**Six-axis robot arm on a wheeled cart**

**Who needs it and why**
- A rental firm lends robot cells to small workshops that load machines and pack parts.
- Each job lasts weeks. The cell is then wheeled to the next machine, often by people new to robots, so it gets knocked and crashed.
- Arm, cart, control cabinet and hand-held operating panel travel as one unit.

**What it must do**
- Carry 10 kg at the tool flange, 1400 mm from the base axis.
- Turn at least 150° each way, at 150°/s with a light load once fixed to the floor.
- Return to a point within ±0.2 mm.
- Give a gripper air and 24 V, with the 24 V still on after an emergency stop.

**Safety and hard use**
- If power fails, every axis holds the full payload with half as much again in reserve.
- Someone trapped by one of the three main axes can be freed without drive power.
- Running a main axis into its end of travel may cost a cheap part, never the arm.
- It works inside the customer's fence, whose door must stop it.

**Where it must fit**
- Tool flange to ISO 9409-1-50-4-M6.
- One 230 V socket, 900 W.
- IP54: coolant mist and dust.
- Through a 900 mm door. No longer than 1300 mm with the arm folded, and no heavier than 280 kg.
- Stands free on uneven workshop floors without tipping.

**Cost and volume**
- 150 a year.
- Mid-priced: cost matters more than top speed, but the rental firm will pay for parts that last. Wear parts must be ordinary catalogue items.

**Who makes it**
- A machining shop with a small assembly crew.
- No money for steel moulds or dies, and no gear-grinding.

The designer's answer:

**What the brief asks of the joints**

The payload weighs 98 N. Stretched out, it hangs 1.30 m from the shoulder: 128 N m. The arm's own weight adds about 125 N m, an estimate, so gravity turns the shoulder with about 250 N m. At the elbow the payload gives 98 × 0.79 = 77 N m and the arm about 50. Bent square, the wrist sees 98 × 0.1 = 10 N m.

**1. Keep the heavy drives out of the arm**

A motor and reducer strong enough for the elbow weigh 7.0 kg. Mounted at the elbow, 550 mm out, they would load the shoulder with another 38 N m and be swung about with every move. All three main drives therefore sit in the turret. Each is a closed-loop NEMA 34 stepper of 8.5 N m with a 5 N m power-off brake and a catalogue planetary reducer. Belts and linkages supply the rest of the ratio, so nobody grinds gears.

**2. Get round a shoulder that stands too far forward**

- The shoulder is 100 mm ahead of the base axis, and the turret's skin is at 146. A 78-tooth 8M wheel on the shoulder has a 99 mm radius and would stick out at the front.
- The wheel goes high in the left tower instead. Crank, link and lever turn a rocker shaft, whose two rockers pull the swing arm through couplers.
- Reducer and belt give 30 × 78/22 = 106. The linkages multiply this by 1.2 to 3, so the least ratio is 131. The worst held load, 370 N m as worked out under 3, asks at most 2.8 N m of the motor before losses.
- The price is speed, which falls where the ratio rises.

**3. Drive the elbow with a rod**

- A belt up the arm would need a wheel inside its 92 mm end, about 40 mm in pitch radius. The 220 N m peak would then pull 5.5 kN, close to the 36 mm belt's 5.9 kN.
- A rod on the carrier arm's tail has a 230 mm lever when square and about 105 mm at worst, so the same torque needs 1.0 to 2.1 kN.
- The rod has its price at the shoulder. With the swing arm about 50° forward and the elbow fully raised, holding the payload, it pulls the arm back with 1.2 kN at 0.50 m, against about 230 N m of gravity: axis 2 then holds 600 − 230 = 370 N m.
- A 20:1 reducer and two belts turn the rod's crank: 20 × 34/22 × 90/22 = 126. At the linkage's worst place 45 remains, and the motor holds 127/45 = 2.8 N m before losses.

**4. Turn the base and leave its middle open**

- A central reducer would block the cables. The yaw drive stands to one side, and its pinion walks round a fixed 96-tooth pulley: 10 × 96/22 = 44. At 170°/s the motor turns at 1240 rpm.
- One crossed roller bearing, 90 × 210 × 25, carries the turret. About 280 N m of tilt and 1.0 kN of weight load it with at most 2 × 280/0.1475 + 1000 = 4.8 kN, against 76.8 kN static.

**5. Build the turret from two plates**

Two 20 mm plates of 6061 stand 137 mm apart, joined by beams and ties. The arm's links and the lift belt run in the slot; the swing and counter belts and the tower's linkage run outside it. Each plate has its bearing seats bored in one clamping, which keeps the pivots in place without a large casting.

**6. Make links that wear only in bought bearings**

Rockers, couplers, rod and the left tower's crank, link and lever are 7075. At axis 2's peak, each coupler carries about 2.2 kN. Its eye leaves 2 × 6 × 15 = 180 mm² beside the bearings: 12 MPa. There the bearings set the size, not the stress. The rod is bowed round the guard: at 2.1 kN, 69 mm off its line, it sees 2100 × 69/(15 × 26.5²/6) + 5 = 88 MPa, against about 160 for 7075 in fatigue.

**7. Keep the wrist small and hollow**

- Axes 4 and 5 use NEMA 23 motors with 10:1 reducers and 5M belts, giving ratios of 27 and 20. Axis 5 is rated 18 N m, which takes 0.9 of its motor's 1.9 N m.
- Axis 6 uses a NEMA 17 and 25:1, rated 7 N m.
- Cables pass through the roll pulley and one wrist trunnion.

**8. Decide what breaks in a crash**

- Axis 1: a steel finger, 12 wide and 15 thick, starts to bend at 15 × 12²/6 × 355/19.5 = 6.6 kN and is renewed.
- Axis 2: a pin runs between polyurethane buffers.
- Axis 3: two catalogue dampers take 65 J each, against an estimated 40 J. With the arm leaning back, the crank meets buffer rings first.
- With the swing arm more than 30° forward, only the controller keeps the rod from its stretched dead centre. That corner has no solid stop.

**9. Stop, hold and free**

- The panel carries an emergency stop and an enabling switch. A stop ramps the axes down, then cuts the drive power and closes six brakes. The gripper's 24 V stays on.
- Three hold-to-run buttons release axes 1 to 3 from a separate 24 V rail. A mains failure kills that rail too, so a boxed 24 V battery comes loose with the cell and is kept at the fence's door. Its plug takes the place of the cabinet's on the foot, so it cannot hold the contactors in. The rental firm charges it between jobs. It is a bought part of 2 Ah, fused at 4 A, which the model and its parts list leave out, so it has to be ordered besides. Teeth on the rocker shaft let a bar turn axis 2.

**10. Stand free, then roll away**

Levelling feet stand 260 mm in front of and behind the centre. Payload and outstretched arm tip with about 210 N m; cart and cabinet alone resist with 141 × 9.81 × 0.26 = 360 N m. Outriggers widen the stance sideways. Unanchored, the controller limits the tool to 2.5 m/s.

**11. Lead the cables through the joints**

Supply cores rise through the slewing bearing. Loose fine-stranded cores continue through the hollow shoulder shaft and elbow axle. The elbow encoder's lead, the tool lead and the air hoses run outside as far as the arm, where they are easy to reach.

**How it is made at 150 a year**

- Foot: sand-cast A356 with 1.5° draft, its drum root cored from below, then milled. A pattern is affordable.
- Plates, arm halves, links and belt wheels: milled, so a change costs only a new program.
- Shafts and pins: turned C45. The countershaft is plain Ø30 42CrMo4 with no shoulder to notch it.
- Turret shells: 3 mm ABS, vacuum-formed with 2.6° draft and trimmed.
- Panels, guard and cabinet: laser-cut, bent or rolled 5052.
- Pendant case, crank hood and wrist covers: printed PA12, with no mould.
- Cart: sawn slotted profile between two machined plates.
- Bought: motors, reducers, belts, bearings, seals, dampers and electrics.

**Assembly and service**

1. Build the cart; bolt down foot, fixed pulley and slewing bearing.
2. Fit the turret disc with the right tower, then the yaw and lift drives.
3. Slide in the right half of the linkage and the guarded lift crank; push the countershaft through.
4. Hang the carrier arm and close the swing arm.
5. Close the turret with the left tower; fit the tower linkage and rod; tension the belts.
6. Add wrist, electronics, covers, cabinet and pendant.

To renew the lift belt, the countershaft is drawn out to the right and the crank's axle lifts from open slots. The tower plates stay on.

**Check against the brief**

The model does not yet include the changes required below before release: it still has the unsealed housings and connectors, and it lacks the lift crank's forward buffered stop, a low-play reducer or an encoder for axis 1, the gripper's remaining air parts and a way to prop the arm.

- Reach: met, 1404 mm to the flange face, with the elbow 27° short of straight.
- Payload: met by calculation: axes 2, 3 and 5 hold 370, 127 and 10 N m, and are rated 430, 180 and 18. Bearing and belt lives have to be worked out; a loaded endurance run is still due.
- Turn: met, ±175°. Base speed: 170°/s by calculation when anchored, to be tested.
- ±0.2 mm: to be tested. One count of the 17-bit shoulder encoder is 0.06 mm at full reach, but axis 1 has only its motor's encoder, so its reducer's play counts. The band allows 0.4/1400 × 96/22 rad, or 4 arcmin, and standard planetaries often have more: before release it needs a low-play reducer or an encoder on the axis itself.
- Gripper air and 24 V: 24 V met, air open. The 24 V socket is on the carrier arm; the air hoses pass through the arm and end open there and at the cart. Valves, an air connection and hoses over the wrist must be added, or the rental firm asked whether its customers bring them.
- Holding: met. Axis 2 holds 5 × 131 = 655 N m, about 1.8 times its worst load of 370; axis 3 holds 227, 1.8 times. Axes 4 and 5 hold 53 and 40 N m against about 10. Axis 6 holds 15, enough for a payload 15/(1.5 × 98) = 0.10 m off its axis; axis 1, upright, carries no weight.
- Freeing by hand: not yet shown. Axes 1 to 3 can be released, after a mains failure from the release battery, if it is kept charged. One brake takes 0.5 A and the gripper at most 1 A, so its 2 Ah last 2/1.5 = 1.3 hours. The effort by hand is to be tested. Axes 2 and 3 sink once released, so a way to prop the arm first has to be settled.
- Crash: axes 1 and 2 to be tested; missed on axis 3 at the forward dead centre. Before release the lift crank needs a buffered stop that it meets before it lines up with the rod; its place and load have to be worked out, and it may cost some reach low in front.
- Fence: met, with a door socket. The open links make the fence essential.
- Flange: met, four M6 on a 50 mm circle round a 31.5 mm pilot.
- 900 W: to be measured in steady running. The estimate is (600 + 24 × 6.4)/0.88 = 860 W, but the efficiency of 0.88 is a guess, and at 0.83 it would be 908 W. The supplies must be specified for 754/900 = 0.84 or better, or the drive supply's limit lowered. Moves add no peaks to this: the drive supply limits its current to 12.5 A, and so its output to 48 × 12.5 = 600 W. One that gives 900 W for 4 s would draw (900 + 24 × 6.4)/0.88 = 1200 W from the socket.
- IP54: to be tested on the arm; missed on the cabinet and the hand-held panel, whose housings close without gaskets and whose video sockets, like the mains inlet, are unsealed types. Before release both need housings that close on gaskets, the cabinet keeping its filter fan, and mains and video need connectors sealed to IP54, the mains keeping its fuse and line filter; room and cost are to be checked.
- Door and length: met, 778 and 1120 mm, cables tied up.
- Mass: the budget is 218 kg. The chosen drives may add about 30 kg, still under 280; to be weighed.
- Free standing: met at rest; motion to be tested.
- Catalogue wear parts: met for belts, bearings, seals and dampers. The bending stop bar is our own simple part.
- No steel moulds or gear-grinding: met.
- Cost: not costed; parts and hours at 150 a year have to be added up before release.
- Known trade-off: at 1300 rpm, axis 2 slows to about 25°/s leaning fully back, and axis 3 reaches 80°/s only where its ratio is 98 or less.

design.py (build123d, millimetres) builds the pieces and their assembly, and ends with product, the parts list, where each made piece names the folder of its shop programs. Its other words: bodies: what moves as one, the first standing still; joins: how the copies of a body hold; joints: a tree, each at 0 in the pose drawn; loops: pins that close a linkage; couples: gears, screws, belts and cables; cables: drawn only; order: each copy with the way it comes from, and how far; show: about six seconds of the product at work; yearly: how many are made in a year; spec: the ratings, loads, sizes and flows of such a product; drives: what moves each axis; tools: tool points with their payload; tolerances: datums, sizes and fits that matter, by piece. Part 1 of 8:

FILE: design.py
"""A six-axis arm whose main drives sit in the turret and work through belts and four-bar linkages, on its cart."""

import functools
import math
from collections import namedtuple

from build123d import *


# ---------------------------------------------------------------- plane geometry


def polar(radius, angle, centre=(0, 0)):
    return centre[0] + radius * math.cos(math.radians(angle)), centre[1] + radius * math.sin(math.radians(angle))


def heading(a, b):
    return math.degrees(math.atan2(b[1] - a[1], b[0] - a[0]))


def turned(point, angle, centre=(0, 0)):
    return polar(math.hypot(*point), heading((0, 0), point) + angle, centre)


def meet(a, from_a, b, from_b):
    """The pin that joins a link from a and a link from b, left of the line from a to b."""
    span = math.dist(a, b)
    return polar(from_a, heading(a, b) + math.degrees(math.acos((from_a**2 + span**2 - from_b**2) / (2 * from_a * span))), a)


def circle_of(diameter, count, start=0, centre=(0, 0)):
    return [polar(diameter / 2, start + k * 360 / count, centre) for k in range(count)]


def corners(x, y, centre=(0, 0)):
    return [(centre[0] + i * x, centre[1] + j * y) for i in (-1, 1) for j in (-1, 1)]


# ---------------------------------------------------------------- standard sizes

FIT = 0.02  # off a shaft or spigot that slides into a reamed or bored seat
LEAD = 0.5  # lead-in chamfer
EDGE = 1  # chamfer round a visible plate
PITCH = {3: 0.5, 4: 0.7, 5: 0.8, 6: 1, 8: 1.25, 10: 1.5, 12: 1.75, 16: 2}
TAP_DRILL = {3: 2.5, 4: 3.3, 5: 4.2, 6: 5, 8: 6.8, 10: 8.5, 12: 10.2, 16: 14}
CLEARANCE = {3: 3.4, 4: 4.5, 5: 5.5, 6: 6.6, 8: 9, 10: 11, 12: 13.5, 16: 17.5}
COUNTERBORE = {3: 6.5, 4: 7.5, 5: 9.5, 6: 11, 8: 14.5, 10: 17.5}
M5_SUNK, M6_SUNK, M8_SUNK, M10_SUNK = 5.5, 7, 9, 10.5  # counterbores that take the whole head
CAP_HEAD = {3: (5.5, 2.5), 4: (7, 3), 5: (8.5, 4), 6: (10, 5), 8: (13, 6), 10: (16, 8), 12: (18, 10)}  # ISO 4762: diameter, key
BUTTON_HEAD = {3: (5.7, 2), 4: (7.6, 2.5), 5: (9.5, 3), 6: (10.5, 4), 8: (14, 5), 10: (17.5, 6), 12: (21, 8)}  # ISO 7380
SUNK_HEAD = 2.24  # ISO 10642, times the thread
HEX_HEAD = {8: (13, 5.3), 12: (18, 7.5)}  # ISO 4017: across flats, height
DOWEL, DOWEL_L, DOWEL_DEEP = 6, 16, 10
ZERO_PIN = 3.5  # holes for this pin, or for a dowel on axis 1, line up at the zero of axes 1, 4, 5 and 6
WASHERS = {5: (5.3, 15, 1), 6: (6.4, 18, 1.6), 8: (8.4, 24, 2), 10: (10.5, 30, 2.5), 12: (13, 37, 3)}  # ISO 7093: bore, outside, thickness
THICK_WASHERS = {5: (5.3, 15, 2), 6: (6.4, 17, 3)}  # DIN 7349, to bridge a slot
PLAIN_M8, PLAIN_M12, PLAIN_M20 = (8.4, 16, 1.6), (13, 24, 2.5), (21, 37, 3)  # ISO 7089
SHIM_OUTSIDE = {15: 21, 20: 28, 30: 42, 35: 45, 40: 44}
KM6, KM7, FLANGE_NUT, NUT_M16, PORT_NUT = (30, 45, 7), (35, 52, 8), (30, 39, 5), (16, 24, 14.8), (12, 15, 2.5)  # thread, outside, height
NUT_M3, NUT_M4 = (3, 5.5, 2.4), (4, 7, 3.2)  # ISO 4032
KEYS = {12: (4, 4), 20: (6, 6), 25: (8, 7), 30: (8, 7), 35: (10, 8)}  # DIN 6885: width and height by shaft
B6902, B6004, B6005, B6006, B6007 = (15, 28, 7), (20, 42, 12), (25, 47, 12), (30, 55, 13), (35, 62, 14)  # bore, outside, width
NU1007 = (35, 62, 14, 42)  # cylindrical rollers; the last is the inner raceway
B6906, B71806, B6808 = (30, 47, 9), (30, 42, 7), (40, 52, 7)
# Crossed roller rings: bore, outside, width, rollers' circle, holes, inner circle, outer circle, thread
SLEW_RING, CRANK_RING, ROLL_RING = (90, 210, 25, 147.5, 12, 112, 187, 8), (55, 120, 15, 85, 8, 65, 105, 5), (35, 95, 15, 66, 8, 45, 83, 4)
RING_SUNK = {4: 4.4, 5: 5.4, 8: 8.6}
# Round-tooth belts, ISO 13050: pitch, pitch line above the pulley, back, width; the groove's depth, root and tip radius; the tooth's height, radius and fillet
Belt = namedtuple("Belt", "pitch land back width depth root tip height tooth fillet")
HTD8, HTD5 = Belt(8, 0.7, 1.6, 36, 3.6, 2.65, 1, 3.4, 2.58, 0.75), Belt(5, 0.6, 1.2, 20, 2.15, 1.6, 0.5, 2.05, 1.5, 0.4)
NARROW8 = HTD8._replace(width=21)
PAD_T = 3  # polyurethane pads on the end stop of axis 1
PULLEY_FLANGE = 1.5

# ---------------------------------------------------------------- cart

CART_W, CART_D, DECK = 800, 600, 740  # the robot's heights are counted from the deck
CART_TOP_T, BASE_PLATE_T, CASTOR_H = 30, 35, 120
PROFILE, SLOT_PITCH, SLOT_LIP, SLOT_NUT_T = 80, 40, 4.3, 6.4
POST_X, POST_Y = (CART_W - PROFILE) / 2, (CART_D - PROFILE) / 2
FRAME_LOW, FRAME_HIGH = CASTOR_H + BASE_PLATE_T, DECK - CART_TOP_T
POST_L, LONG_RAIL_L, SHORT_RAIL_L = FRAME_HIGH - FRAME_LOW, CART_W - 2 * PROFILE - 0.6, CART_D - 2 * PROFILE - 0.6
POST_CORES = [(SLOT_PITCH / 2, -SLOT_PITCH / 2), (-SLOT_PITCH / 2, SLOT_PITCH / 2)]
POST_SCREWS = [(x + math.copysign(1, x) * a, y + math.copysign(1, y) * b) for x, y in corners(POST_X, POST_Y) for a, b in POST_CORES]
LONG_RAIL_SCREWS = corners(250, POST_Y + SLOT_PITCH / 2)
TOP_RAIL_SCREWS, LOW_RAIL_SCREWS = corners(POST_X - SLOT_PITCH / 2, 115), corners(POST_X + SLOT_PITCH / 2, 190)
LEVELLER_X, LEVELLER_D, LEVELLER_H, LEVELLER_NECK = 195, 120, 268, 32
ANCHOR_HOLE, ANCHOR_SEAT, ANCHOR_PITCH = 12.5, (24, 10), 84  # for M10 floor anchors
FIXTURE_TAPS = [(-314, y) for y in (-4, 116, 236)] + [(-254, -100)]
LEVEL, LEVEL_VIAL, LEVELS = (52, 12, 10), (8, 24), [(-100, -292, 0), (392, -10, 90)]  # spirit levels: x, y and turn
SPARE_NUTS = (-104, 132, 304)  # in both grooves of the near top rail
OUTRIGGER_X, OUTRIGGER_L, OUTRIGGER_FOOT_Y, STRUT_Y = 500, 400, 150, 90
OUTRIGGER_Z, STRUT_TOP_Z = FRAME_LOW + SLOT_PITCH / 2, FRAME_HIGH - 1.5 * SLOT_PITCH
STRUT_T, STRUT_W, STRUT_BEND = 5, 40, 6
STRUT_X = OUTRIGGER_X - (SLOT_PITCH + STRUT_T) / 2
STRUT_LINE = [(STRUT_X, OUTRIGGER_Z - 25), (STRUT_X, OUTRIGGER_Z + 45), ((CART_W + STRUT_T) / 2, STRUT_TOP_Z - 45), ((CART_W + STRUT_T) / 2, STRUT_TOP_Z + 25)]
OUTRIGGER_GAP = STRUT_X - (STRUT_T + CART_W) / 2
HANDLE_X, HANDLE_Y, HANDLE_TUBE, HANDLE_D, HANDLE_LEG, HANDLE_GRIP = 385, 175, (35, 58), 30, 24, 9
CASTOR_D, CASTOR_TRAIL, CASTOR_HEADINGS = 100, 36, (170, 100, -78, 80)
BRACKET, BRACKET_X, BRACKET_Z = (39, 42, 5, 2.5), POST_X + SLOT_PITCH / 2, 245  # width, length of its legs, their thickness, and that of its walls
SHELF_X, SHELF_W, SHELF_REACH, SHELF_T, SHELF_SCREWS = -283, 134, 118, 3, (-25, 35)  # the shelf for the start button
BUTTON_OUT, BUTTON_HOLE, BUTTON_COLLAR, BUTTON_NUT = 92, 22.3, (30, 15), (22, 27, 5)  # 22 mm command device, IEC 60947-5-1

# ---------------------------------------------------------------- control cabinet: from the middle of its underside

CABINET_W, CABINET_D, CABINET_H, CABINET_T, CABINET_AT = 380, 175, 315, 2, (27, 130)
TRAY_FLANGE, TRAY_RELIEF, TRAY_PLAY, WINDOW_R = 60, (8.5, 6), 0.4, 2  # the flanges end short of the cover's bends
COVER_TAPS, CLINCH_NUT = corners(140, 72.5, (0, CABINET_H / 2)), (5.4, 0.9, 7.9, 2)  # a nut's shank and body
CABINET_FOOT, CABINET_FEET = (20, 8), corners(165, 62)
WARNING_LABEL, WARNING_LABEL_AT = (110, 60, 0.3), (120, 48)
# In its side walls points are (forward, up)
MAINS_INLET, INLET_WINDOW, INLET_SCREWS, MAIN_SWITCH = (-45, 54), (27.5, 20), 20, (-45, 236)  # IEC 60320 C14
FAN_AT, VENT_AT, FAN_WINDOW, FAN_FRAME, FAN_SCREWS, FAN_DEPTH = (14, 134), (14, 236), 80, (108, 5, 2), corners(46, 46), 32
ROBOT_SOCKET, VIDEO_SOCKET, CONTROL_PORTS = (-45, 55), (-45, 140), [(y, 110) for y in (-5, 25, 55)]  # pendant, start button and fence
VIDEO_WINDOW, VIDEO_POSTS, VIDEO_SHELL, VIDEO_PLUG_L = (17.5, 9.5), 12.5, 8, 46  # D-sub DE-15, IEC 60807-3
DIN_RAIL, DIN_RAIL_Z, DIN_RAIL_SCREW = (35, 27, 7.5, 1, 250), (85, 230), 116  # IEC 60715 TH 35: width, that of its back, height, sheet and length
RAIL_UNITS = {  # its rail, its places along it, and its width, height and depth
    "Control supply": (0, [-76], (62, 125, 115)), "Drive supply": (0, [14], (110, 125, 125)), "Terminal block": (0, [90], (34, 70, 50)),
    "Control computer": (1, [-76], (60, 125, 120)), "Safety relay": (1, [-18], (45, 100, 115)), "Contactor": (1, [32, 82], (45, 78, 95)),
}

# ---------------------------------------------------------------- teach pendant: from the middle of its back's upper edge, z toward its screen

PENDANT_W, PENDANT_H, PENDANT_T, PENDANT_R, PENDANT_WALL, BEZEL_T = 330, 205, 32, 8, 3, 3
PENDANT_LEAN, PENDANT_Y, PENDANT_TUBE = 15, -40, (50, 46)  # it hangs on the left handle, whose tube lies so far below its edge and behind its back
CASE_H = PENDANT_T - BEZEL_T
SCREEN, DISPLAY, DISPLAY_BOX = (295, 167), (305, 178, 5), (140, 70, 10)  # 13.3 inch
BEZEL_SCREWS, CASE_BOSS_R = corners(PENDANT_W / 2 - 7, PENDANT_H / 2 - 7, (0, -PENDANT_H / 2)) + corners(80, PENDANT_H / 2 - 7, (0, -PENDANT_H / 2)), 5
GRIP_X, GRIP_W, GRIP_H, GRIP_R, GRIP_LINE = 133, 48, 24, 8, (-PENDANT_H + 5, -PENDANT_H + 10, -90, -60)  # where it leaves the back, begins, ends and comes back
STOP_BUTTON_X, PENDANT_PORT_X, PENDANT_PORT_Z, ENABLING_Y, CASE_RIBS = 120, -50, 15, -120, (-98, -28, 28, 98)
STOP_COLLAR, STOP_HEAD, FERRITE = (22, 9), (30, 14), (17, 26)
INSERT = (4, 5, 8)  # thread, outside, length
HOLDER_W, HOLDER_T, HOLDER_LIP = 90, 3, (4, 18)  # the lip's gap and height
JAW_W, JAW_HALF, JAW_EAR, JAW_RING, JAW_GAP, HOLDER_TOP = 36, 31, 6, 18.5, 0.5, 16  # the split clamp on the handle
JAW_SCREWS, WEB_SCREWS = corners(25, 10), corners(8, 10)

# ---------------------------------------------------------------- foot and axis 1

FOOT_D, FOOT_SQUARE, FOOT_PLATE, FOOT_FLOOR, FOOT_H = 454, 372, 18, 8, 59
FOOT_BOLTS = corners(168, 168)
DRUM_OUT, DRUM_IN, CAST_DRAFT = 218, 206.5, 1.5  # radii at the root
FOOT_RELIEF, FOOT_PARTING = (210, 222, 5), 6  # radii and depth of the groove that cores out the root of the drum from below
PAD_OUT, PAD_IN, PAD_H, SPIGOT_D, SPIGOT_H, SPIGOT_PLAY, CHANNEL_W = 104, 73, 20, 160, 4, 0.2, 26  # the ring that carries the bearing
SOCKET_Y, SOCKET_Z, SOCKET_PAD_W, SOCKET_HOLE, SOCKET_SCREWS = -222, 39, 80, 22, 15
SOCKET_FLANGE, SOCKET_L, PLUG_L = 3, 20, 54
FOOT_SEAL, FOOT_SEAL_H = (419, 427, 3), 6  # bore, outside, depth of its groove; free height
FIXED_TEETH, FIXED_H, FIXED_FLOOR, FIXED_LEDGE = 96, 35, 9, (9.5, 12.5)  # the belt rests on the ledge
SLEW_Z = PAD_H + FIXED_FLOOR
SLEW_OUTER, SLEW_INNER = circle_of(SLEW_RING[6], 12, 15), circle_of(SLEW_RING[5], 12, 15)
DISC_TOP, DISC_T, DISC_SUNK, DISC_POCKET = 76, 15, 8.5, 11.5
HUB_H = DISC_TOP - DISC_T - SLEW_Z - SLEW_RING[2]
YAW_ZERO = polar(111.5, 165)
RING_ACCESS = (0, SLEW_RING[6] / 2)  # turned over each screw of the outer ring in turn, this hole lets the turret be unbolted and lifted off whole
# The end stop of axis 1, at 175.7 each way: a lug under the disc meets the finger of a steel bar. At full speed and load the finger bends at 7 kN, and is renewed
STOP_IN, STOP_OUT, STOP_ROOT, STOP_HALF, STOP_Z, STOP_BAR_T, STOP_FINGER = 166, 190, (128, 152), 36, 14, 15, 12
LUG_X, LUG_T, LUG_H, LUG_TOE, LUG_TOE_H = -(STOP_IN + STOP_OUT) / 2, 12, 43, 7, 12
STOP_BAR_SCREWS, LUG_SCREWS = ([(x, s * 25) for s in (-1, 1)] for x in (sum(STOP_ROOT) / 2, LUG_X))
SHIELD_LINE, SHIELD_T, SHIELD_W, SHIELD_SCREWS = [(-200, 52), (-200, 25), (-190, 15), (-135, 15)], 2, 50, [(-19, -152), (19, -152)]  # over the supply's cores
SIGHT_HOLE, SIGHT_Z, SIGHT_CAP = 25, 42, (7, 29)  # in the drum's front, to guide the belt onto its pinion and gauge its tension
RATING_PLATE, RATING_PLATE_Y = (80, 42, 0.5), -180
YAW_DRIVE, YAW_TRAVEL, YAW_JACK_Z, YAW_JACK_L = (136, 92), 6, 115, 30
TENSION, WRIST_TENSION = 4, 3  # travel in the slots that tension the belts
SHAFT_SLOT_MAX = 40  # the widest slot for a reducer's shaft that leaves a wall to the recesses of the washers
YAW_PLATE_T, YAW_PLATE_R, YAW_EAR_R, YAW_EARS = 6, 44, 9, [(-33, -50), (37, -50), (-33, 48)]
CAM_D, CAM_T, CAM_THROW, CAM_HEX = 28, 12, 2.5, (17, 5)  # the eccentric that pushes a drive along its slots and backs it

# ---------------------------------------------------------------- turret: points are (forward, up)

SLOT_HALF, TOWER_T, TOWER_POCKET = 68.5, 20, 16
TOWER_OUT = SLOT_HALF + TOWER_T
SKIN_HALF, SKIN_TOP, SKIN_R, CREASE_Z, FRONT_CREASE_Z = 146, 649, 40, 378, 540
REAR_TOP, FRONT_TOP = (-91, SKIN_TOP), (118, SKIN_TOP)
SKIN_LINE = [(SKIN_HALF, DISC_TOP), (SKIN_HALF, FRONT_CREASE_Z), FRONT_TOP, REAR_TOP, (-SKIN_HALF, CREASE_Z), (-SKIN_HALF, DISC_TOP)]
PANEL_T, PANEL_BEND, PANEL_LOW, PANEL_HIGH, PANEL_LAP, CAP_SEAM_Z = 2, 3, 170, 614, 12, 600
PANEL_SCREW_Z = 182  # under the shell
SHELL_T, SHELL_DRAFT, SHELL_R, SHELL_BLEND, SHELL_TOUCH = 3, 2.6, 10, 600, 178
SHELL_PLAY = 1  # room for the seals, where the shell comes nearest to the panels
SHELL_HALF, SHELL_FOOT_HALF, SHELL_CORNER, SHELL_GAP = 205, 218, (178, 50), 0.4
SHELL_LIFT, SHELL_GASKET, SEAM_SEAL, FLOOR_SEAL, FLOOR_GAP = 2, (3, 5.5), (14, 84, 2), 2, 1.4  # seals are drawn free
U_LOW, U_LOW_HALF, U_HIGH_HALF, U_R = 196, 117, 165, 25
SHELL_SCREW_X, SHELL_SCREW_Z = 7, 94
POST_SLEEVE, SHELL_POST_HOLE = 9, 9.5  # the sleeve takes the screw's preload off the plastic
SHELL_POSTS = [(124, 402), (-110, 442), (-38, 634)]
SHELL_POST_L = SHELL_HALF - SHELL_T - TOWER_OUT
CAP_SCREWS, CAP_GAP = (10, 60), 2.7
CAP_W = U_HIGH_HALF - SLOT_HALF - CAP_GAP
PANEL_SEAL, CAP_SEAL = (1, 9), (4, 6)  # from and to behind the shell's edge; free width and height
TOWER_SEAL = (6, 3)  # width and free height of the foam between a tower plate and its cap; it lies in a rebate as deep as the panels are thick
PORT_HOLE = 12.2
PORT_X, PORT_Y, PORTS, PORT_PLATE = 122, -5, [(-8, -14), (8, 14)], (58, 64, 3)
PORT_SCREWS, PORT_H, PORT_PLUG_L, MARKER = corners(22, 25), 12, 42, (8, 24)  # the marker sleeves' outside and length
FLOOR_Z, FLOOR_T = 273, 3
FRONT_SILL, FLOOR_SLOPE, FLOOR_LIP = 228, 39, 5  # the floor slopes down onto the front panel's sill, and its lip drips outside the panel
OVER_SILL = polar(FLOOR_T / 2, 90 - FLOOR_SLOPE, (SKIN_HALF, FRONT_SILL))
FLOOR_RUN = (FLOOR_Z - FLOOR_T / 2 - OVER_SILL[1]) / math.sin(math.radians(FLOOR_SLOPE))
FLOOR_LINE = [(-SKIN_HALF, FLOOR_Z - FLOOR_T / 2), *(polar(along, -FLOOR_SLOPE, OVER_SILL) for along in (-FLOOR_RUN, FLOOR_LIP))]
BEAM_W, BEAM_H, BEAM_Y, BEAM_SCREWS, BEAM_END_SCREWS = 42, 26, 122, (-36, 0, 36), (-13, 13)
BEAM_NOSE, NOSE_SQUEEZE = 16, 1  # half the width of a beam's nose, and how far the shell gaskets' ends press on it
TIE_W, TIE_H, TIE_Y, TIE_END_SCREWS, FLOOR_SCREW_X = 36, 24, (-53, 68), (-9, 9), 11
FLOOR_BLOCK = (46, 30, 10)  # it clamps the floor to the rear tie
BEAM_Z, TIE_Z = DISC_TOP + BEAM_H / 2, FLOOR_Z - FLOOR_T - TIE_H / 2
HOSE_CLIP = (-143, 581)  # across, up
CLIP_SIZE, TIE_STRAP, TIE_HEAD = (34, 22, 18), (7.6, 1.8), (11, 9, 7)  # width, length and height; a cable tie's width and thickness, and its head
TIE_LINE, TIE_STUB = [(4, 0), (-2, -20), (-52, -144)], (14, 13)  # its tail and its short end, on the face of the holder
CABLE_HOLE, HARNESS_HOLE, LEAD_HOLE, HARNESS_CLIP = (18, 218), (100, 196), (-102, 230), (100, 246)  # all outside the belts' loops
DRIVE_RECESS = 4.5
MAIN_DRIVERS, CHOPPER_AT, FUSE_AT = [(y, 474) for y in (-52, -2, 48)], (96, 474), (104, 566)
TOWER_BOARD = (40, 585)
# One button for the brake of each of axes 1 to 3, in the side of the right shell, IEC 60947-5-1: thread, length behind the head, and the head; its nut
RELEASE_BUTTONS, RELEASE_HOLE, RELEASE_BUTTON, RELEASE_NUT = [(y, 600) for y in (-20, 15, 50)], 16.2, (16, 26, 19, 2), (16, 19, 3)

# ---------------------------------------------------------------- axis 2

SHOULDER, SWING_L, SWING_POSE = (100, 345), 550, 20
SWING_RANGE, LIFT_RANGE, OVERRUN = (-10, 85), (-65, 55), 1  # the buffers begin this far past the ranges
SWING_ANGLE = 90 - SWING_POSE
ELBOW = polar(SWING_L, SWING_ANGLE, SHOULDER)
SWING_IN, SWING_T, SWING_END_R = 35, 12, 46
SWING_OUT = SWING_IN + SWING_T
EAR = (178, 91)  # on the swing arm: along it, and to its rear
SWING_SCREWS = [(52, -26), (62, 26), (150, -54), (196, -14), (268, -62), (318, -40), (448, 24)]
SWING_DOWELS = [(172, -36), (424, 22)]
TRIM_T, TRIM_SCREWS = 2, [(40, -6), (400, -44), (396, 20), (498, -28), (498, 26)]
TRIM_GASKET, TRIM_LIFT = 1, 0.8  # free and squeezed
TRIM_LINE = [(66, -6, 36), (230, -20, 58), (SWING_L, 0, 43)]
TRIM_BULGES = [([(86, -8, 32), (230, -20, 51), (318, -15, 46)], 18), ([(SWING_L - 6, 0, 36), (SWING_L, 0, 37)], 14)]  # outline and height
HARNESS_OUT, HARNESS_GROOVE = (112, -4), ((336, -14), (515, -2), 18, 7)  # from, to, width, depth
CAP_D, CAP_H, CAP_SCREW_CIRCLE, SHOULDER_CAP_TURN, ELBOW_CAP_TURN = 88, 17.5, 74, 120, 80
CAP_BOLTS, CAP_DOWELS = circle_of(CAP_SCREW_CIRCLE, 3, 90), circle_of(CAP_SCREW_CIRCLE, 3, 150)[:2]
ROCKER_PIVOT, ROCKER_L, COUPLER_L = (-102, 384), 180, 220
ROCKER_IN, ROCKER_OUT, ROCKER_HUB_R = 22, 58, 28
ROCKER_WAIST = (101, 36, 200)  # its place along the rocker, its width and the radius of its hollows: it clears the guard's posts with the stop of axis 2 pressed in
BARRING_MODULE, BARRING_TEETH, BEARING_WASHER = 1.5, 26, (35, 52, 3.5)  # teeth between the rockers, in which a pinion bar turns axis 2 by hand while its brake is released
COLLAR_HALF = ROCKER_IN - BEARING_WASHER[2]
# The lever overhangs the left tower, so the rocker shaft runs there on rollers, between a seal and a grease ring; three washers keep its ball bearing in the right tower
ROCKER_SEAL, GREASE_RING, RETAINER_SCREWS = (42, 52, 4), (35.1, 58, 0.3), circle_of(72, 3, 100, ROCKER_PIVOT)
LINK_T, LINK_EYE_R, LINK_W, SHIM_T, PIN_HEAD, PIN_SEAT = 15, 20, 26, 1, 2.5, 7
# The first four-bar, in the left tower
SWING_DRIVE, CRANK_PIVOT, CRANK_TEETH, SWING_TEETH = (4, 130.5), (0, 524), 78, 22
CRANK_L, TOWER_LINK_L, LEVER_L, LEVER_LAG = 112, 186, 130, 120
CRANK_RING_SUNK, WHEEL_IN, WHEEL_T, CRANK_T, LEVER_T, LEVER_HUB_L = 3, 92.5, 40, 18, 16, 40
LEVER_HUB_R, LEVER_SLIT, CLAMP_OUT, CLAMP_SEAT = 32, 4, 24.5, 13
TOWER_LINK_T, TOWER_EYE_R, TOWER_PIN_SEAT = 25, 27, 10
CRANK_OUT = WHEEL_IN + WHEEL_T + CRANK_T
CRANK_SCREWS, CRANK_DOWELS = corners(38, 38), [(-54, 0), (54, 0)]
STOP_PIN, STOP_PIN_DEEP, STOP_PIN_R, STOP_BUFFER = (12, 40), 25, 75, (20, 12)  # a pin in the crank wheel runs between two buffers in a groove of the tower plate


def swing_linkage(swing):
    """The pins of ear, rocker, lever and crank, with the swing arm so far forward."""
    ear = turned(EAR, 90 - swing, SHOULDER)
    rocker = meet(ROCKER_PIVOT, ROCKER_L, ear, COUPLER_L)
    lever = polar(LEVER_L, heading(ROCKER_PIVOT, rocker) - LEVER_LAG, ROCKER_PIVOT)
    return ear, rocker, lever, meet(CRANK_PIVOT, CRANK_L, lever, TOWER_LINK_L)


EAR_PIN, ROCKER_PIN, LEVER_PIN, CRANK_PIN = swing_linkage(SWING_POSE)
ROCKER_ANGLE, CRANK_ANGLE = heading(ROCKER_PIVOT, ROCKER_PIN), heading(CRANK_PIVOT, CRANK_PIN)
STOP_REACH = 2 * math.degrees(math.asin((STOP_PIN[0] + STOP_BUFFER[0]) / (4 * STOP_PIN_R)))
STOP_ANGLES = [heading(CRANK_PIVOT, swing_linkage(end + s * OVERRUN)[3]) - s * STOP_REACH for s, end in zip((-1, 1), SWING_RANGE)]

# ---------------------------------------------------------------- axis 3: on the carrier arm points are (along, up)

CARRIER_ANGLE = -30
TAIL, ROD_L, LIFT_L = (-180, 143), 590, 350
ROD_HOLLOW, ROD_BACK = (343, -68, -126), (270, -92, 195)  # centre and radius of its edges: it is bowed round the guard with the stops of axis 3 pressed in
LIFT_PIVOT, COUNTERSHAFT, LIFT_DRIVE = (-55, 604), (-13, 367.5), (-86, 152)  # for belts 960 and 680 long
LIFT_TEETH, COUNTER_TEETH, PINION_TEETH = 90, 34, 22
TAIL_PIN = turned(TAIL, CARRIER_ANGLE, ELBOW)
ROD_PIN = meet(LIFT_PIVOT, LIFT_L, TAIL_PIN, ROD_L)
LIFT_ANGLE = heading(LIFT_PIVOT, ROD_PIN)
LIFT_HUB_HALF, LIFT_HUB_R, LIFT_RIM_HALF, LIFT_PLATE_T, LIFT_PILOT = 24, 45, 19, 8, 2
LIFT_SCREWS, FORK_SCREWS = circle_of(70, 6, 30), [(152, 19), (152, 52), (195, 53), (197, 87)]
LIFT_PLATE_R, LIFT_NOSE = 90, (203, 82, 29)  # on the crank points are (along, to its rear)
FORK_FROM, FORK_TO, FORK_H, CHEEK_T = 140, 196, 44, 8
FORK_EYE_R, FORK_BOSS_R, FORK_HOLLOW, FORK_SLOT = 18, 10, (227, 42, -21), 228
FORK_GAP = LINK_T / 2 + SHIM_T
SLEEVE_OUT, AXLE_THROW, AXLE_BORE, AXLE_SPIGOT = 56, 2.5, 12.5, (18, 5)  # the axle turns on off-centre spigots to tension the lift belt
AXLE_ANGLE = heading(LIFT_PIVOT, COUNTERSHAFT) + 90
AXLE_BOLT = polar(AXLE_THROW, AXLE_ANGLE, LIFT_PIVOT)
GUARD_R, GUARD_T, GUARD_HALF, GUARD_START, GUARD_TAIL = 122, 2, 23, 75, 160
GUARD_POSTS, GUARD_POST_D, GUARD_SPIGOT = [(0, 403), (30, 350)], 12, (8, 1.5)  # between the lanes of the links
GUARD_FRONT, GUARD_LOW, GUARD_KNEE, PINION_ROOM = 39, 341, (-10, 500), 31  # the cheeks' front edge
HOOD_TOP, HOOD_REAR, HOOD_LOW, HOOD_WINDOW, HOOD_SCREWS = (-232, 137), -246, 44, (-210, -132), [(160, -10), (185, -8)]
HOOD_HALF, HOOD_WALL, HOOD_R, HOOD_EDGE, HOOD_PLAY = 23.5, 2.5, 26, 4, 3
# The stop of the lift crank, 1 degree past the rear corner of the field of axes 2 and 3: the crank's plates come down on polyurethane rings on the rockers' hubs
FIELD_CORNER, ROCKER_BUFFER = (SWING_RANGE[0], 8), (2 * ROCKER_HUB_R - 2, 72, 10)  # drawn free: the ring is stretched onto the hub
CRANK_STOP = heading(LIFT_PIVOT, meet(LIFT_PIVOT, LIFT_L, turned(TAIL, FIELD_CORNER[1] - FIELD_CORNER[0], polar(SWING_L, 90 - FIELD_CORNER[0], SHOULDER)), ROD_L)) % 360 + OVERRUN
STOP_HOLLOW = (*polar(math.dist(LIFT_PIVOT, ROCKER_PIVOT), heading(LIFT_PIVOT, ROCKER_PIVOT) - CRANK_STOP), -ROCKER_BUFFER[1] / 2)
# The stops of the elbow: the carrier's belly and rear wall meet profile dampers on the swing core, which take 65 J each in 16 mm
DAMPER, DAMPER_BASE, DAMPER_REACH = (37, 33), 5, (200, 130)  # diameter and height; how far from the elbow each is met
CARRIER_HALF, CARRIER_WALL, TAIL_T, CARRIER_EDGE, CARRIER_HUB_R = 34, 3.5, 8, 2.5, 44
CARRIER_FRONT, CARRIER_LOW, CARRIER_HIGH = 264, -8, 146
CARRIER_SCREWS = [(236, 1), (236, 137), (62, 146), (-96, 150), (62, -4)]
CARRIER_DOWELS = [(218, 138), (-46, 18)]
TAIL_SPIGOT = (20, 3)
NOSE_SCREWS, NOSE_DOWELS = ([(v, x) for v in (CARRIER_LOW + 8, CARRIER_HIGH - 8) for x in lanes] for lanes in ((-18, 18), (-7,)))  # (up, across)
WRIST_DRIVERS, ARM_BOARD, STANDOFF_H = [(192, 98), (92, 98), (-25, 98)], (100, 98), 6
TOOL_PORT, GROMMET = (-20, 92), (20, 25, 1.5)  # a grommet's hole, its flange and the flange's thickness
HOSE_PORTS, HOSE_GROMMET, HOSE_CIRCLE = [(-90, 122), (176, 122)], (25, 30, 1.5), 15  # each hose has a hole of its own
HOSE_D, ENCODER_LEAD_D, TOOL_LEAD_D, VIDEO_LEAD_D = 4, 4, 5.5, 7
TOOL_SOCKET = (214, 100)
HATCH, HATCH_LAP, HATCH_T = (-72, 239, 68, 128), 8, 2  # the opening in the left wall: rear, front, bottom, top
HATCH_SCREWS = [(u, v) for u in (-60, 20, 105, 190) for v in (HATCH[2] - HATCH_LAP / 2, HATCH[3] + HATCH_LAP / 2)] + [(u, (HATCH[2] + HATCH[3]) / 2) for u in (HATCH[0] - HATCH_LAP / 2, HATCH[1] + HATCH_LAP / 2)]
HATCH_GASKET, HATCH_LIFT = 1, 0.8  # free and squeezed

# ---------------------------------------------------------------- wrist

ROLL_V, FOREARM_L, FLANGE_L, WRIST_POSE = 100, 680, 100, -60
ROLL_DRIVE_V, ROLL_TEETH, SMALL_TEETH, PITCH_TEETH = 37, 48, 18, 36
MOTOR_PLATE_T, ROLL_R, ROLL_LOW_R, ROLL_ROOM, ROLL_WALL, ROLL_SEAL = 12, 57, 47, 30, 11, (60, 95, 10)
ROLL_HOUSING_L = ROLL_ROOM + ROLL_WALL + ROLL_RING[2] + ROLL_SEAL[2] + 1
ROLL_RING_U = CARRIER_FRONT + MOTOR_PLATE_T + ROLL_ROOM + ROLL_WALL
ROLL_SCREWS = [(v, x * s) for v, x in ((14, 47), (-14, 47), (ROLL_DRIVE_V - ROLL_V, 40)) for s in (-1, 1)]  # about the roll axis
ROLL_DOWELS, ROLL_ZERO, ROLL_PLUG = [(0, -49), (0, 49)], (52, 0), (8, 5, 11)  # a plug's hole, length and head
ROLL_CAP_AT, ROLL_CAP = (-76, 0), (32, 5, 36)  # through its hole the belt is guided onto the pinion, and gauged
ROLL_BOSS, ROLL_DISC_T, ROLL_SPIGOT, ROLL_BORE, SPIGOT_SLOT_DEEP = 12, 8, (22, 60), 28, 14
FOREARM_U = ROLL_RING_U + ROLL_RING[2] + ROLL_BOSS + ROLL_DISC_T
FORK_IN, FORK_OUT, FOREARM_R, FORK_DEPTH, FOREARM_EDGE = 34, 46, 36, 86, 2
PITCH_DRIVE = -131.7  # for a belt 400 long; along the forearm from the pitch axis, as are the next two lines
SPIGOT_SCREWS = [(FOREARM_U - FOREARM_L + 12, v) for v in (-22, 22)]
FOREARM_SCREW, FOREARM_DOWELS, COVER_SCREWS, PITCH_ZERO = (-94, 19), [(-93, -29), (-93, 29)], [(-88, 0), (-46, 0)], (-40, 14)
COVER_H, COVER_T, ZERO_PLUG = 30.5, 2.5, (ZERO_PIN, 5, 6)
FOAM_T, FOAM_GAP, COVER_GASKET_W, LID_LIP = 3, 2, 4, 1  # the foam under the covers and the lid, free and squeezed
WRIST_HALF, WRIST_H, WRIST_REAR, WRIST_FRONT, WRIST_WALL, WRIST_FRONT_T = 33, 60, -74, 54, 7, 10
TRUNNION_SCREWS, TRUNNION_PILOT, TRUNNION_BORE, TRUNNION_SEAT = circle_of(31, 6, 30), 22, 17, 13.5
LID_SCREWS, LID_REAR_SCREW, LID_SCREW_X, NOSE_BOLTS = (-62, 28), -18, 29.5, corners(23, 26)
NOSE_L, NOSE_D, NOSE_BASE, NOSE_PILOT, FLANGE_SEAL = 32, 56, 8, 50, (35, 42, 4)
NOSE_BEARINGS = (4, NOSE_L - FLANGE_SEAL[2] - 1 - B71806[2])  # back to back; the flange's nut clamps them on a spacer, which is matched for their preload
FLANGE_D, FLANGE_T, FLANGE_CIRCLE, FLANGE_PILOT = 63, 12, 50, 31.5  # ISO 9409-1-50-4-M6

# ---------------------------------------------------------------- bought drives and electrics

Stepper = namedtuple("Stepper", "side length flange holes screw screw_length pilot shaft shaft_length brake brake_d encoder encoder_length")
NEMA34 = Stepper(86, 118, 10, 69.6, 6, 20, 73, 14, 32, 26, 85, 50, 15)
NEMA23 = Stepper(56.4, 76, 5, 47.1, 4, 12, 38.1, 8, 21, 26, 55, 40, 12)
NEMA17 = Stepper(42, 48, 4, 31, 3, 10, 22, 5, 18, 16, 37, 34, 12)
Reducer = namedtuple("Reducer", "diameter length pilot circle screw shaft collar_end shaft_end end_screw ratio angled first_screw")
GEAR_10 = Reducer(80, 64, 60, 70, 6, 20, 19, 37.5, 8, 10, False, 45)
GEAR_20 = Reducer(80, 88, 60, 70, 6, 25, 19, 52.5, 10, 20, False, 60)
GEAR_30 = GEAR_20._replace(ratio=30, first_screw=45)
GEAR_ROLL = Reducer(56, 58, 38, 47, 5, 12, 13.5, 33, 5, 10, False, 90)
GEAR_PITCH = GEAR_ROLL._replace(angled=True)
GEAR_FLANGE = Reducer(42, 40, 24, 33, 3, 10, 10.5, 30, 0, 25, False, 45)
ANGLE_GEAR_REACH = 54  # from the output's axis to the motor's face
AIR_GAP, GEAR_ROOM, GEAR_WALL = 0.64, 0.6, 5  # a rotor's and a planet carrier's share of the outside
SHOULDER_BUSH, ELBOW_BUSH, TRUNNION_BUSH, CAP_GROMMET = (18, 20, 11, 26), (16, 18, 11, 24), (15, 17, 23, 23), (4, 6, 14, 8)  # bore, outside, length, flange
LOCKING_BUSH, LOCKING_BUSH_Z = (10, 20, 15.5), 4
JOINT_ENCODER, DRIVER_FOOT = (30, 4), 2.5
PINION_RECESS, SMALL_PINION_RECESS = 7, 5
MAIN_DRIVER, WRIST_DRIVER, CHOPPER, FUSE_HOLDER = (118, 34, 75, 110), (86, 55, 21, 78), (118, 30, 32, 110), (48, 14, 22, 40)  # length, width, height, hole pitch
BOARD, BOARD_HOLES, BOARD_SPACER = (90, 56, 1.6), corners(40.5, 23.5), 6
SUPPLY_PLUG, TOOL_PLUG, ONWARD_PLUG, RELEASE_PLUG, ENCODER_PLUGS = (-36, 5), (-36, -12), (36, -11), (28.5, 16.5), [(36, 1), (36, 13)]
SIGNAL_PLUGS, BRAKE_PLUGS = [(x, -21) for x in (-17, -5, 7)], [(x, 21) for x in (-18, -2, 14)]


def pitch_radius(belt, teeth):
    return belt.pitch * teeth / (2 * math.pi)


def pinion_length(belt):
    return belt.width + 2 + 2 * PULLEY_FLANGE


def belt_run(belt, wheel, wheel_teeth, wheel_angle, pinion, pinion_teeth):
    """A belt from a wheel to a pinion: its sizes, and the angle at which the pinion meshes with it."""
    big, small, span = pitch_radius(belt, wheel_teeth), pitch_radius(belt, pinion_teeth), math.dist(wheel, pinion)
    lean = math.asin((big - small) / span)
    first = ((1.5 * math.pi + lean - math.radians(wheel_angle - heading(wheel, pinion))) * big) % belt.pitch
    onto_pinion = (first - big * (math.pi + 2 * lean) - span * math.cos(lean)) % belt.pitch
    return (belt, big, small, span, first), heading(wheel, pinion) + math.degrees(math.pi / 2 - lean - onto_pinion / small)


YAW_BELT, YAW_PINION_ANGLE = belt_run(NARROW8, (0, 0), FIXED_TEETH, 0, YAW_DRIVE, PINION_TEETH)
SWING_BELT, SWING_PINION_ANGLE = belt_run(HTD8, CRANK_PIVOT, CRANK_TEETH, CRANK_ANGLE, SWING_DRIVE, SWING_TEETH)
LIFT_BELT, COUNTER_ANGLE = belt_run(HTD8, LIFT_PIVOT, LIFT_TEETH, LIFT_ANGLE, COUNTERSHAFT, PINION_TEETH)
COUNTER_BELT, LIFT_PINION_ANGLE = belt_run(HTD8, COUNTERSHAFT, COUNTER_TEETH, COUNTER_ANGLE, LIFT_DRIVE, PINION_TEETH)
ROLL_BELT, ROLL_PINION_ANGLE = belt_run(HTD5, (0, 0), ROLL_TEETH, 0, (ROLL_DRIVE_V - ROLL_V, 0), SMALL_TEETH)
PITCH_BELT, PITCH_PINION_ANGLE = belt_run(HTD5, (0, 0), PITCH_TEETH, WRIST_POSE, (PITCH_DRIVE, 0), SMALL_TEETH)
PINION_L, SMALL_PINION_L = pinion_length(HTD8), pinion_length(HTD5)
PINION_X = SLOT_HALF + DRIVE_RECESS + GEAR_20.collar_end  # where the pulleys in the towers begin
GUARD_END = heading(LIFT_PIVOT, COUNTERSHAFT) + 270 + math.degrees(math.asin((LIFT_BELT[1] - LIFT_BELT[2]) / LIFT_BELT[3]))

# ---------------------------------------------------------------- outlines and holes


def wrap(circles):
    """The face that a band takes anticlockwise round circles (x, y, radius); it leaves those with a negative radius outside."""
    ways = [heading(a, b) + math.degrees(math.asin((a[2] - b[2]) / math.dist(a[:2], b[:2]))) for a, b in zip(circles, circles[1:] + circles[:1])]
    edges = []
    for k, (x, y, r) in enumerate(circles):
        come, go, after = ways[k - 1], ways[k], circles[(k + 1) % len(circles)]
        sweep = (go - come) % 360 if r > 0 else -((come - go) % 360)
        if r:
            edges.append(Edge.make_three_point_arc(*(polar(r, come + sweep * f - 90, (x, y)) for f in (0, 0.5, 1))))
        edges.append(Edge.make_line(polar(r, go - 90, (x, y)), polar(after[2], go - 90, after)))
    return Face(Wire(edges))


def turn_at(a, b, c):
    return (heading(b, c) - heading(a, b) + 180) % 360 - 180


def rounded(points):
    """The face of an anticlockwise polygon of (x, y, corner radius)."""
    circles = []
    for a, b, c in zip(points[-1:] + points[:-1], points, points[1:] + points[:1]):
        turn = turn_at(a, b, c)
        r = math.copysign(b[2], turn)
        circles.append((*polar(r / math.cos(math.radians(turn / 2)), heading(a, b) + turn / 2 + 90, b), r))
    return wrap(circles)


def beside(line, gap):
    """The open line that runs gap to the left of a line of points."""
    turns = [0, *(turn_at(*line[k - 1:k + 2]) for k in range(1, len(line) - 1)), 0]
    ways = [heading(*line[:2]), *(heading(a, b) for a, b in zip(line, line[1:]))]
    return [polar(gap / math.cos(math.radians(t / 2)), w + t / 2 + 90, p) for p, w, t in zip(line, ways, turns)]


def at_height(a, b, z):
    return a[0] + (b[0] - a[0]) * (z - a[1]) / (b[1] - a[1]), z


def bent(line, thickness, radius):
    """The section of a sheet that is bent along its middle line."""
    turns = [0, *(turn_at(*line[k - 1:k + 2]) for k in range(1, len(line) - 1)), 0]
    sides = [[(*p, radius + thickness * (t * s < 0) if t else 0) for p, t in zip(beside(line, s * thickness / 2), turns)] for s in (-1, 1)]
    return rounded(sides[0] + sides[1][::-1])


def mouths(points, z, up=1):
    """Places on a level face, with z pointing out of it: for holes, and for the screws in them."""
    return [Pos(x, y, z) * Rot(0 if up > 0 else 180, 0, 0) for x, y in points]


def mouth(point, way):
    return Location(Plane(point, z_dir=way))


def lifted(places, lift):
    return [at * Pos(0, 0, lift) for at in places]


def spun(profile):
    return Solid.revolve(Face(Wire.make_polygon([(r, 0, z) for r, z in profile])), 360, Axis.Z)

def holes(places, steps, lead=0.0):
    """Cuts holes of steps (diameter, depth) into the piece that is being built."""
    profile, top = [(0, 0), (steps[0][0] / 2 + lead, 0)], lead
    for diameter, depth in steps:
        profile += [(diameter / 2, -top)] * bool(top) + [(diameter / 2, -depth)]
        top = depth
    with Locations(*places):
        add(spun(profile + [(0, -top)]), mode=Mode.SUBTRACT)


def tapped(places, m, depth, through=False):
    holes(places, [(m, depth)] + [(TAP_DRILL[m], depth + 3 * PITCH[m])] * (not through))


def drilled(places, m, depth):
    holes(places, [(CLEARANCE[m], depth)])


def counterbored(places, m, sunk, depth):
    holes(places, [(COUNTERBORE[m], sunk), (CLEARANCE[m], depth)])


def countersunk(places, m, depth):
    holes(places, [(CLEARANCE[m], depth)], (SUNK_HEAD * m - CLEARANCE[m]) / 2)


def dowelled(places, depth=DOWEL_DEEP, through=False, pin=DOWEL):
    holes(places, [(pin, depth)] + [(pin - 0.2, depth + 0.6)] * (not through), 0.4)


def seat_size(bearing):
    """The bore that a ball bearing's outer ring is pressed into."""
    return bearing[1] - (0.02 if bearing[1] < 40 else 0.03)


def seat(places, bearing, depth, sunk=None, pressed=True):
    """A bearing's bore, with a lip behind it that touches the outer ring only."""
    holes(places, [(seat_size(bearing) if pressed else bearing[1], sunk or bearing[2]), (round(bearing[1] - 0.23 * (bearing[1] - bearing[0])), depth)], LEAD)


def slab(face, low, high, mode=Mode.ADD, plane=Plane.XY):
    extrude(plane.offset(low) * face, amount=high - low, dir=plane.z_dir, mode=mode)


def disc(diameter, centre=(0, 0)):
    return Face(Wire.make_circle(diameter / 2)).translate((*centre, 0))


def hexagon(flats):
    return Face(Wire.make_polygon(circle_of(flats / math.cos(math.pi / 6), 6)))


def oblong(centre, angle, travel, width):
    return wrap([(*polar(s * travel / 2, angle, centre), width / 2) for s in (-1, 1)])


def panel(x0, x1, y0, y1, radius=0):
    return rounded([(x0, y0, radius), (x1, y0, radius), (x1, y1, radius), (x0, y1, radius)])


def rim(part, *ends):
    """The outer edges of a piece's lowest (0) or highest (-1) faces."""
    return [e for end in ends for f in part.faces().filter_by(Plane.XY).group_by(Axis.Z)[end] for e in f.outer_wire().edges()]


def keyway(shaft):
    """A hub's keyway to DIN 6885, toward +x."""
    width, height = KEYS[shaft]
    return panel(0, shaft / 2 + 0.4 * height + 0.2, -width / 2, width / 2)


def key_seat(shaft, z, length, side=1):
    width, height = KEYS[shaft]
    slab(oblong((0, z), 90, length - width, width), *sorted((side * (shaft / 2 - 0.6 * height), side * shaft)), Mode.SUBTRACT, Plane.YZ)


def pulley_radius(belt, teeth):
    return pitch_radius(belt, teeth) - belt.land


def groove(belt, teeth):
    """The centres of a groove's root radius, on +x, and of the tip radius to its left."""
    radius = pulley_radius(belt, teeth)
    root = (radius - belt.depth + belt.root, 0)
    return root, meet((0, 0), radius - belt.tip, root, belt.root + belt.tip)


def arcs_through(points):
    """A loop of arcs, from their starts and middles in turn."""
    return Wire([Edge.make_three_point_arc(*(points + points[:1])[k:k + 3]) for k in range(0, len(points), 2)])


def toothed(belt, teeth):
    """The section of a pulley, with a groove on +x."""
    radius, (root, tip) = pulley_radius(belt, teeth), groove(belt, teeth)
    half, inward = heading((0, 0), tip), heading(tip, root)
    flank = [polar(belt.tip, angle, tip) for angle in (inward, (inward + half) / 2, half)]
    tooth = [*((x, -y) for x, y in flank[::-1]), (radius - belt.depth, 0), *flank, polar(radius, 180 / teeth)]
    return Face(arcs_through([turned(point, k * 360 / teeth) for k in range(teeth) for point in tooth]))


def geared(module, teeth, tip):
    """The section that a hob of 20 degrees leaves inside the radius tip, with a tooth on +x."""
    pitch, base = module * teeth / 2, module * teeth / 2 * math.cos(math.radians(20))
    involute = lambda r: math.degrees(math.sqrt(max(r / base, 1) ** 2 - 1) - math.acos(min(base / r, 1)))
    flank = [(r, 90 / teeth + involute(pitch) - involute(r)) for r in (pitch - 1.25 * module, pitch, tip)]
    tooth = [*((r, -a) for r, a in flank), (tip, 0), *flank[::-1], (flank[0][0], 180 / teeth)]
    return Face(arcs_through([polar(r, a + k * 360 / teeth) for k in range(teeth) for r, a in tooth]))


def stepped(outside, inside=(), lead=LEAD):
    """Half the section of a turned piece, from steps (diameter, from z, to z) outside and inside, with its sharp corners chamfered."""
    low, high = outside[0][1], outside[-1][2]
    points = [(d / 2, z) for d, a, b in outside for z in (a, b)] + [(d / 2, z) for d, a, b in (inside or [(0, low, high)])[::-1] for z in (b, a)]
    profile = []
    for a, b, c in zip(points[-1:] + points[:-1], points, points[1:] + points[:1]):
        sharp = b[0] and turn_at(a, b, c) > 0 and min(math.dist(a, b), math.dist(b, c)) > 2.2 * lead
        profile += [polar(lead, heading(b, a), b), polar(lead, heading(b, c), b)] if sharp else [b]
    return profile


def turned_from(profile):
    """Revolves a section about z, in the piece that is being built."""
    revolve(Plane.XZ * Face(Wire.make_polygon(profile)), Axis.Z)


# ---------------------------------------------------------------- cart


def profile_section(size):
    """Slotted aluminium profile of the light series, groove 8 at 40 pitch: its outline, and its hollows."""
    groove = [(-4.1, 0), (-4.1, SLOT_LIP), (-10, SLOT_LIP), (-10, 6.8), (-4.6, 12.2), (4.6, 12.2), (10, 6.8), (10, SLOT_LIP), (4.1, SLOT_LIP), (4.1, 0)]
    centres = [-SLOT_PITCH / 2, SLOT_PITCH / 2] if size > SLOT_PITCH else [0]
    side = [(c + x, y - size / 2, 0.5) for c in centres for x, y in groove] + [(size / 2, -size / 2, 4)]
    outline = rounded([(*turned(p[:2], 90 * k), p[2]) for k in range(4) for p in side])
    if size == SLOT_PITCH:
        return outline, [disc(6.8)]
    arm = [(37.5, -7.5), (37.5, 7.5), (32, 7.5), (26.5, 12.2), (15.5, 12.2), (12.2, 15.5), (12.2, 26.5), (7.5, 32)]
    return outline, [rounded([(*turned(p, 90 * k), 1) for k in range(4) for p in arm]), *(disc(TAP_DRILL[12], c) for c in corners(SLOT_PITCH / 2, SLOT_PITCH / 2))]


def profile(size, length):
    outline, hollows = profile_section(size)
    slab(Face(outline.outer_wire(), [h.outer_wire() for h in hollows]), -length / 2, length / 2)


POST_TAPS = mouths(POST_CORES, POST_L / 2) + mouths(POST_CORES, -POST_L / 2, -1)
POST_TAP_DEEP = 28


def make_post():
    with BuildPart() as post:
        profile(PROFILE, POST_L)
        tapped(POST_TAPS, 12, POST_TAP_DEEP, through=True)
    return post.part


def make_rail(length):
    with BuildPart() as rail:
        profile(PROFILE, length)
    return rail.part


LOW_RAIL_HOLES = [mouth((0, PROFILE / 2, s * LEVELLER_X), (0, 1, 0)) for s in (-1, 1)]


def make_low_rail():
    with BuildPart() as rail:
        profile(PROFILE, LONG_RAIL_L)
        drilled(LOW_RAIL_HOLES, 16, PROFILE)
    return rail.part


STEM_HOLE = 19
OUTRIGGER_STEMS = [mouth((0, SLOT_PITCH / 2, s * OUTRIGGER_FOOT_Y), (0, 1, 0)) for s in (-1, 1)]
OUTRIGGER_BOLTS = [mouth((SLOT_PITCH / 2, 0, s * STRUT_Y), (1, 0, 0)) for s in (-1, 1)]


def make_outrigger():
    with BuildPart() as outrigger:
        profile(SLOT_PITCH, OUTRIGGER_L)
        holes(OUTRIGGER_STEMS, [(STEM_HOLE, SLOT_PITCH)])
        drilled(OUTRIGGER_BOLTS, 8, SLOT_PITCH)
    return outrigger.part


STRUT_HOLES = [mouth((STRUT_X + STRUT_T / 2, OUTRIGGER_Z, 0), (1, 0, 0)), mouth((CART_W / 2 + STRUT_T, STRUT_TOP_Z, 0), (1, 0, 0))]


def make_strut():
    with BuildPart() as strut:
        slab(bent(STRUT_LINE, STRUT_T, STRUT_BEND), -STRUT_W / 2, STRUT_W / 2)
        drilled(STRUT_HOLES, 8, STRUT_T)
    return strut.part


SHELF_LINE = [(-SHELF_T / 2, 0), (-SHELF_T / 2, -SLOT_PITCH - SHELF_T / 2), (-SHELF_REACH, -SLOT_PITCH - SHELF_T / 2)]
SHELF_HOLES = [mouth((x, -SHELF_T, -SLOT_PITCH / 2), (0, -1, 0)) for x in SHELF_SCREWS]
BUTTON_SEAT = Pos(0, -BUTTON_OUT, -SLOT_PITCH)


def make_button_shelf():
    with BuildPart() as shelf:
        slab(bent(SHELF_LINE, SHELF_T, SHELF_T), -SHELF_W / 2, SHELF_W / 2, plane=Plane.YZ)
        drilled(SHELF_HOLES, 8, SHELF_T)
        holes([BUTTON_SEAT], [(BUTTON_HOLE, SHELF_T)])
    return shelf.part


def make_cart_top():
    with BuildPart() as top:
        slab(panel(-CART_W / 2, CART_W / 2, -CART_D / 2, CART_D / 2, 4), -CART_TOP_T, 0)
        chamfer(rim(top, 0, -1), EDGE)
        countersunk(mouths(POST_SCREWS, 0), 12, CART_TOP_T)
        countersunk(mouths(LONG_RAIL_SCREWS + TOP_RAIL_SCREWS, 0), 8, CART_TOP_T)
        tapped(mouths(FOOT_BOLTS, 0), 12, CART_TOP_T, through=True)
        tapped(mouths(corners(HANDLE_X, HANDLE_Y) + FIXTURE_TAPS, 0), 8, 18)
    return top.part


LEVELLER_TAPS = mouths(corners(LEVELLER_X, POST_Y), 0, -1)


def make_base_plate():
    """Its underside lies on z = 0."""
    with BuildPart() as plate:
        slab(panel(-CART_W / 2, CART_W / 2, -CART_D / 2, CART_D / 2, 4), 0, BASE_PLATE_T)
        chamfer(rim(plate, 0, -1), EDGE)
        countersunk(mouths(POST_SCREWS, 0, -1), 12, BASE_PLATE_T)
        countersunk(mouths(LONG_RAIL_SCREWS + LOW_RAIL_SCREWS, 0, -1), 8, BASE_PLATE_T)
        tapped(mouths(corners(POST_X, POST_Y), 0, -1), 12, 24)
        tapped(LEVELLER_TAPS, 16, BASE_PLATE_T, through=True)
    return plate.part


# ---------------------------------------------------------------- control cabinet and teach pendant


def in_wall(side, point):
    """A place on the outside of the cabinet's right (1) or left (-1) wall, with its y up."""
    return Location(Plane((side * CABINET_W / 2, *point), x_dir=(0, side, 0), z_dir=(side, 0, 0)))


def flanking(place, half):
    return [place * Pos(s * half, 0) for s in (-1, 1)]
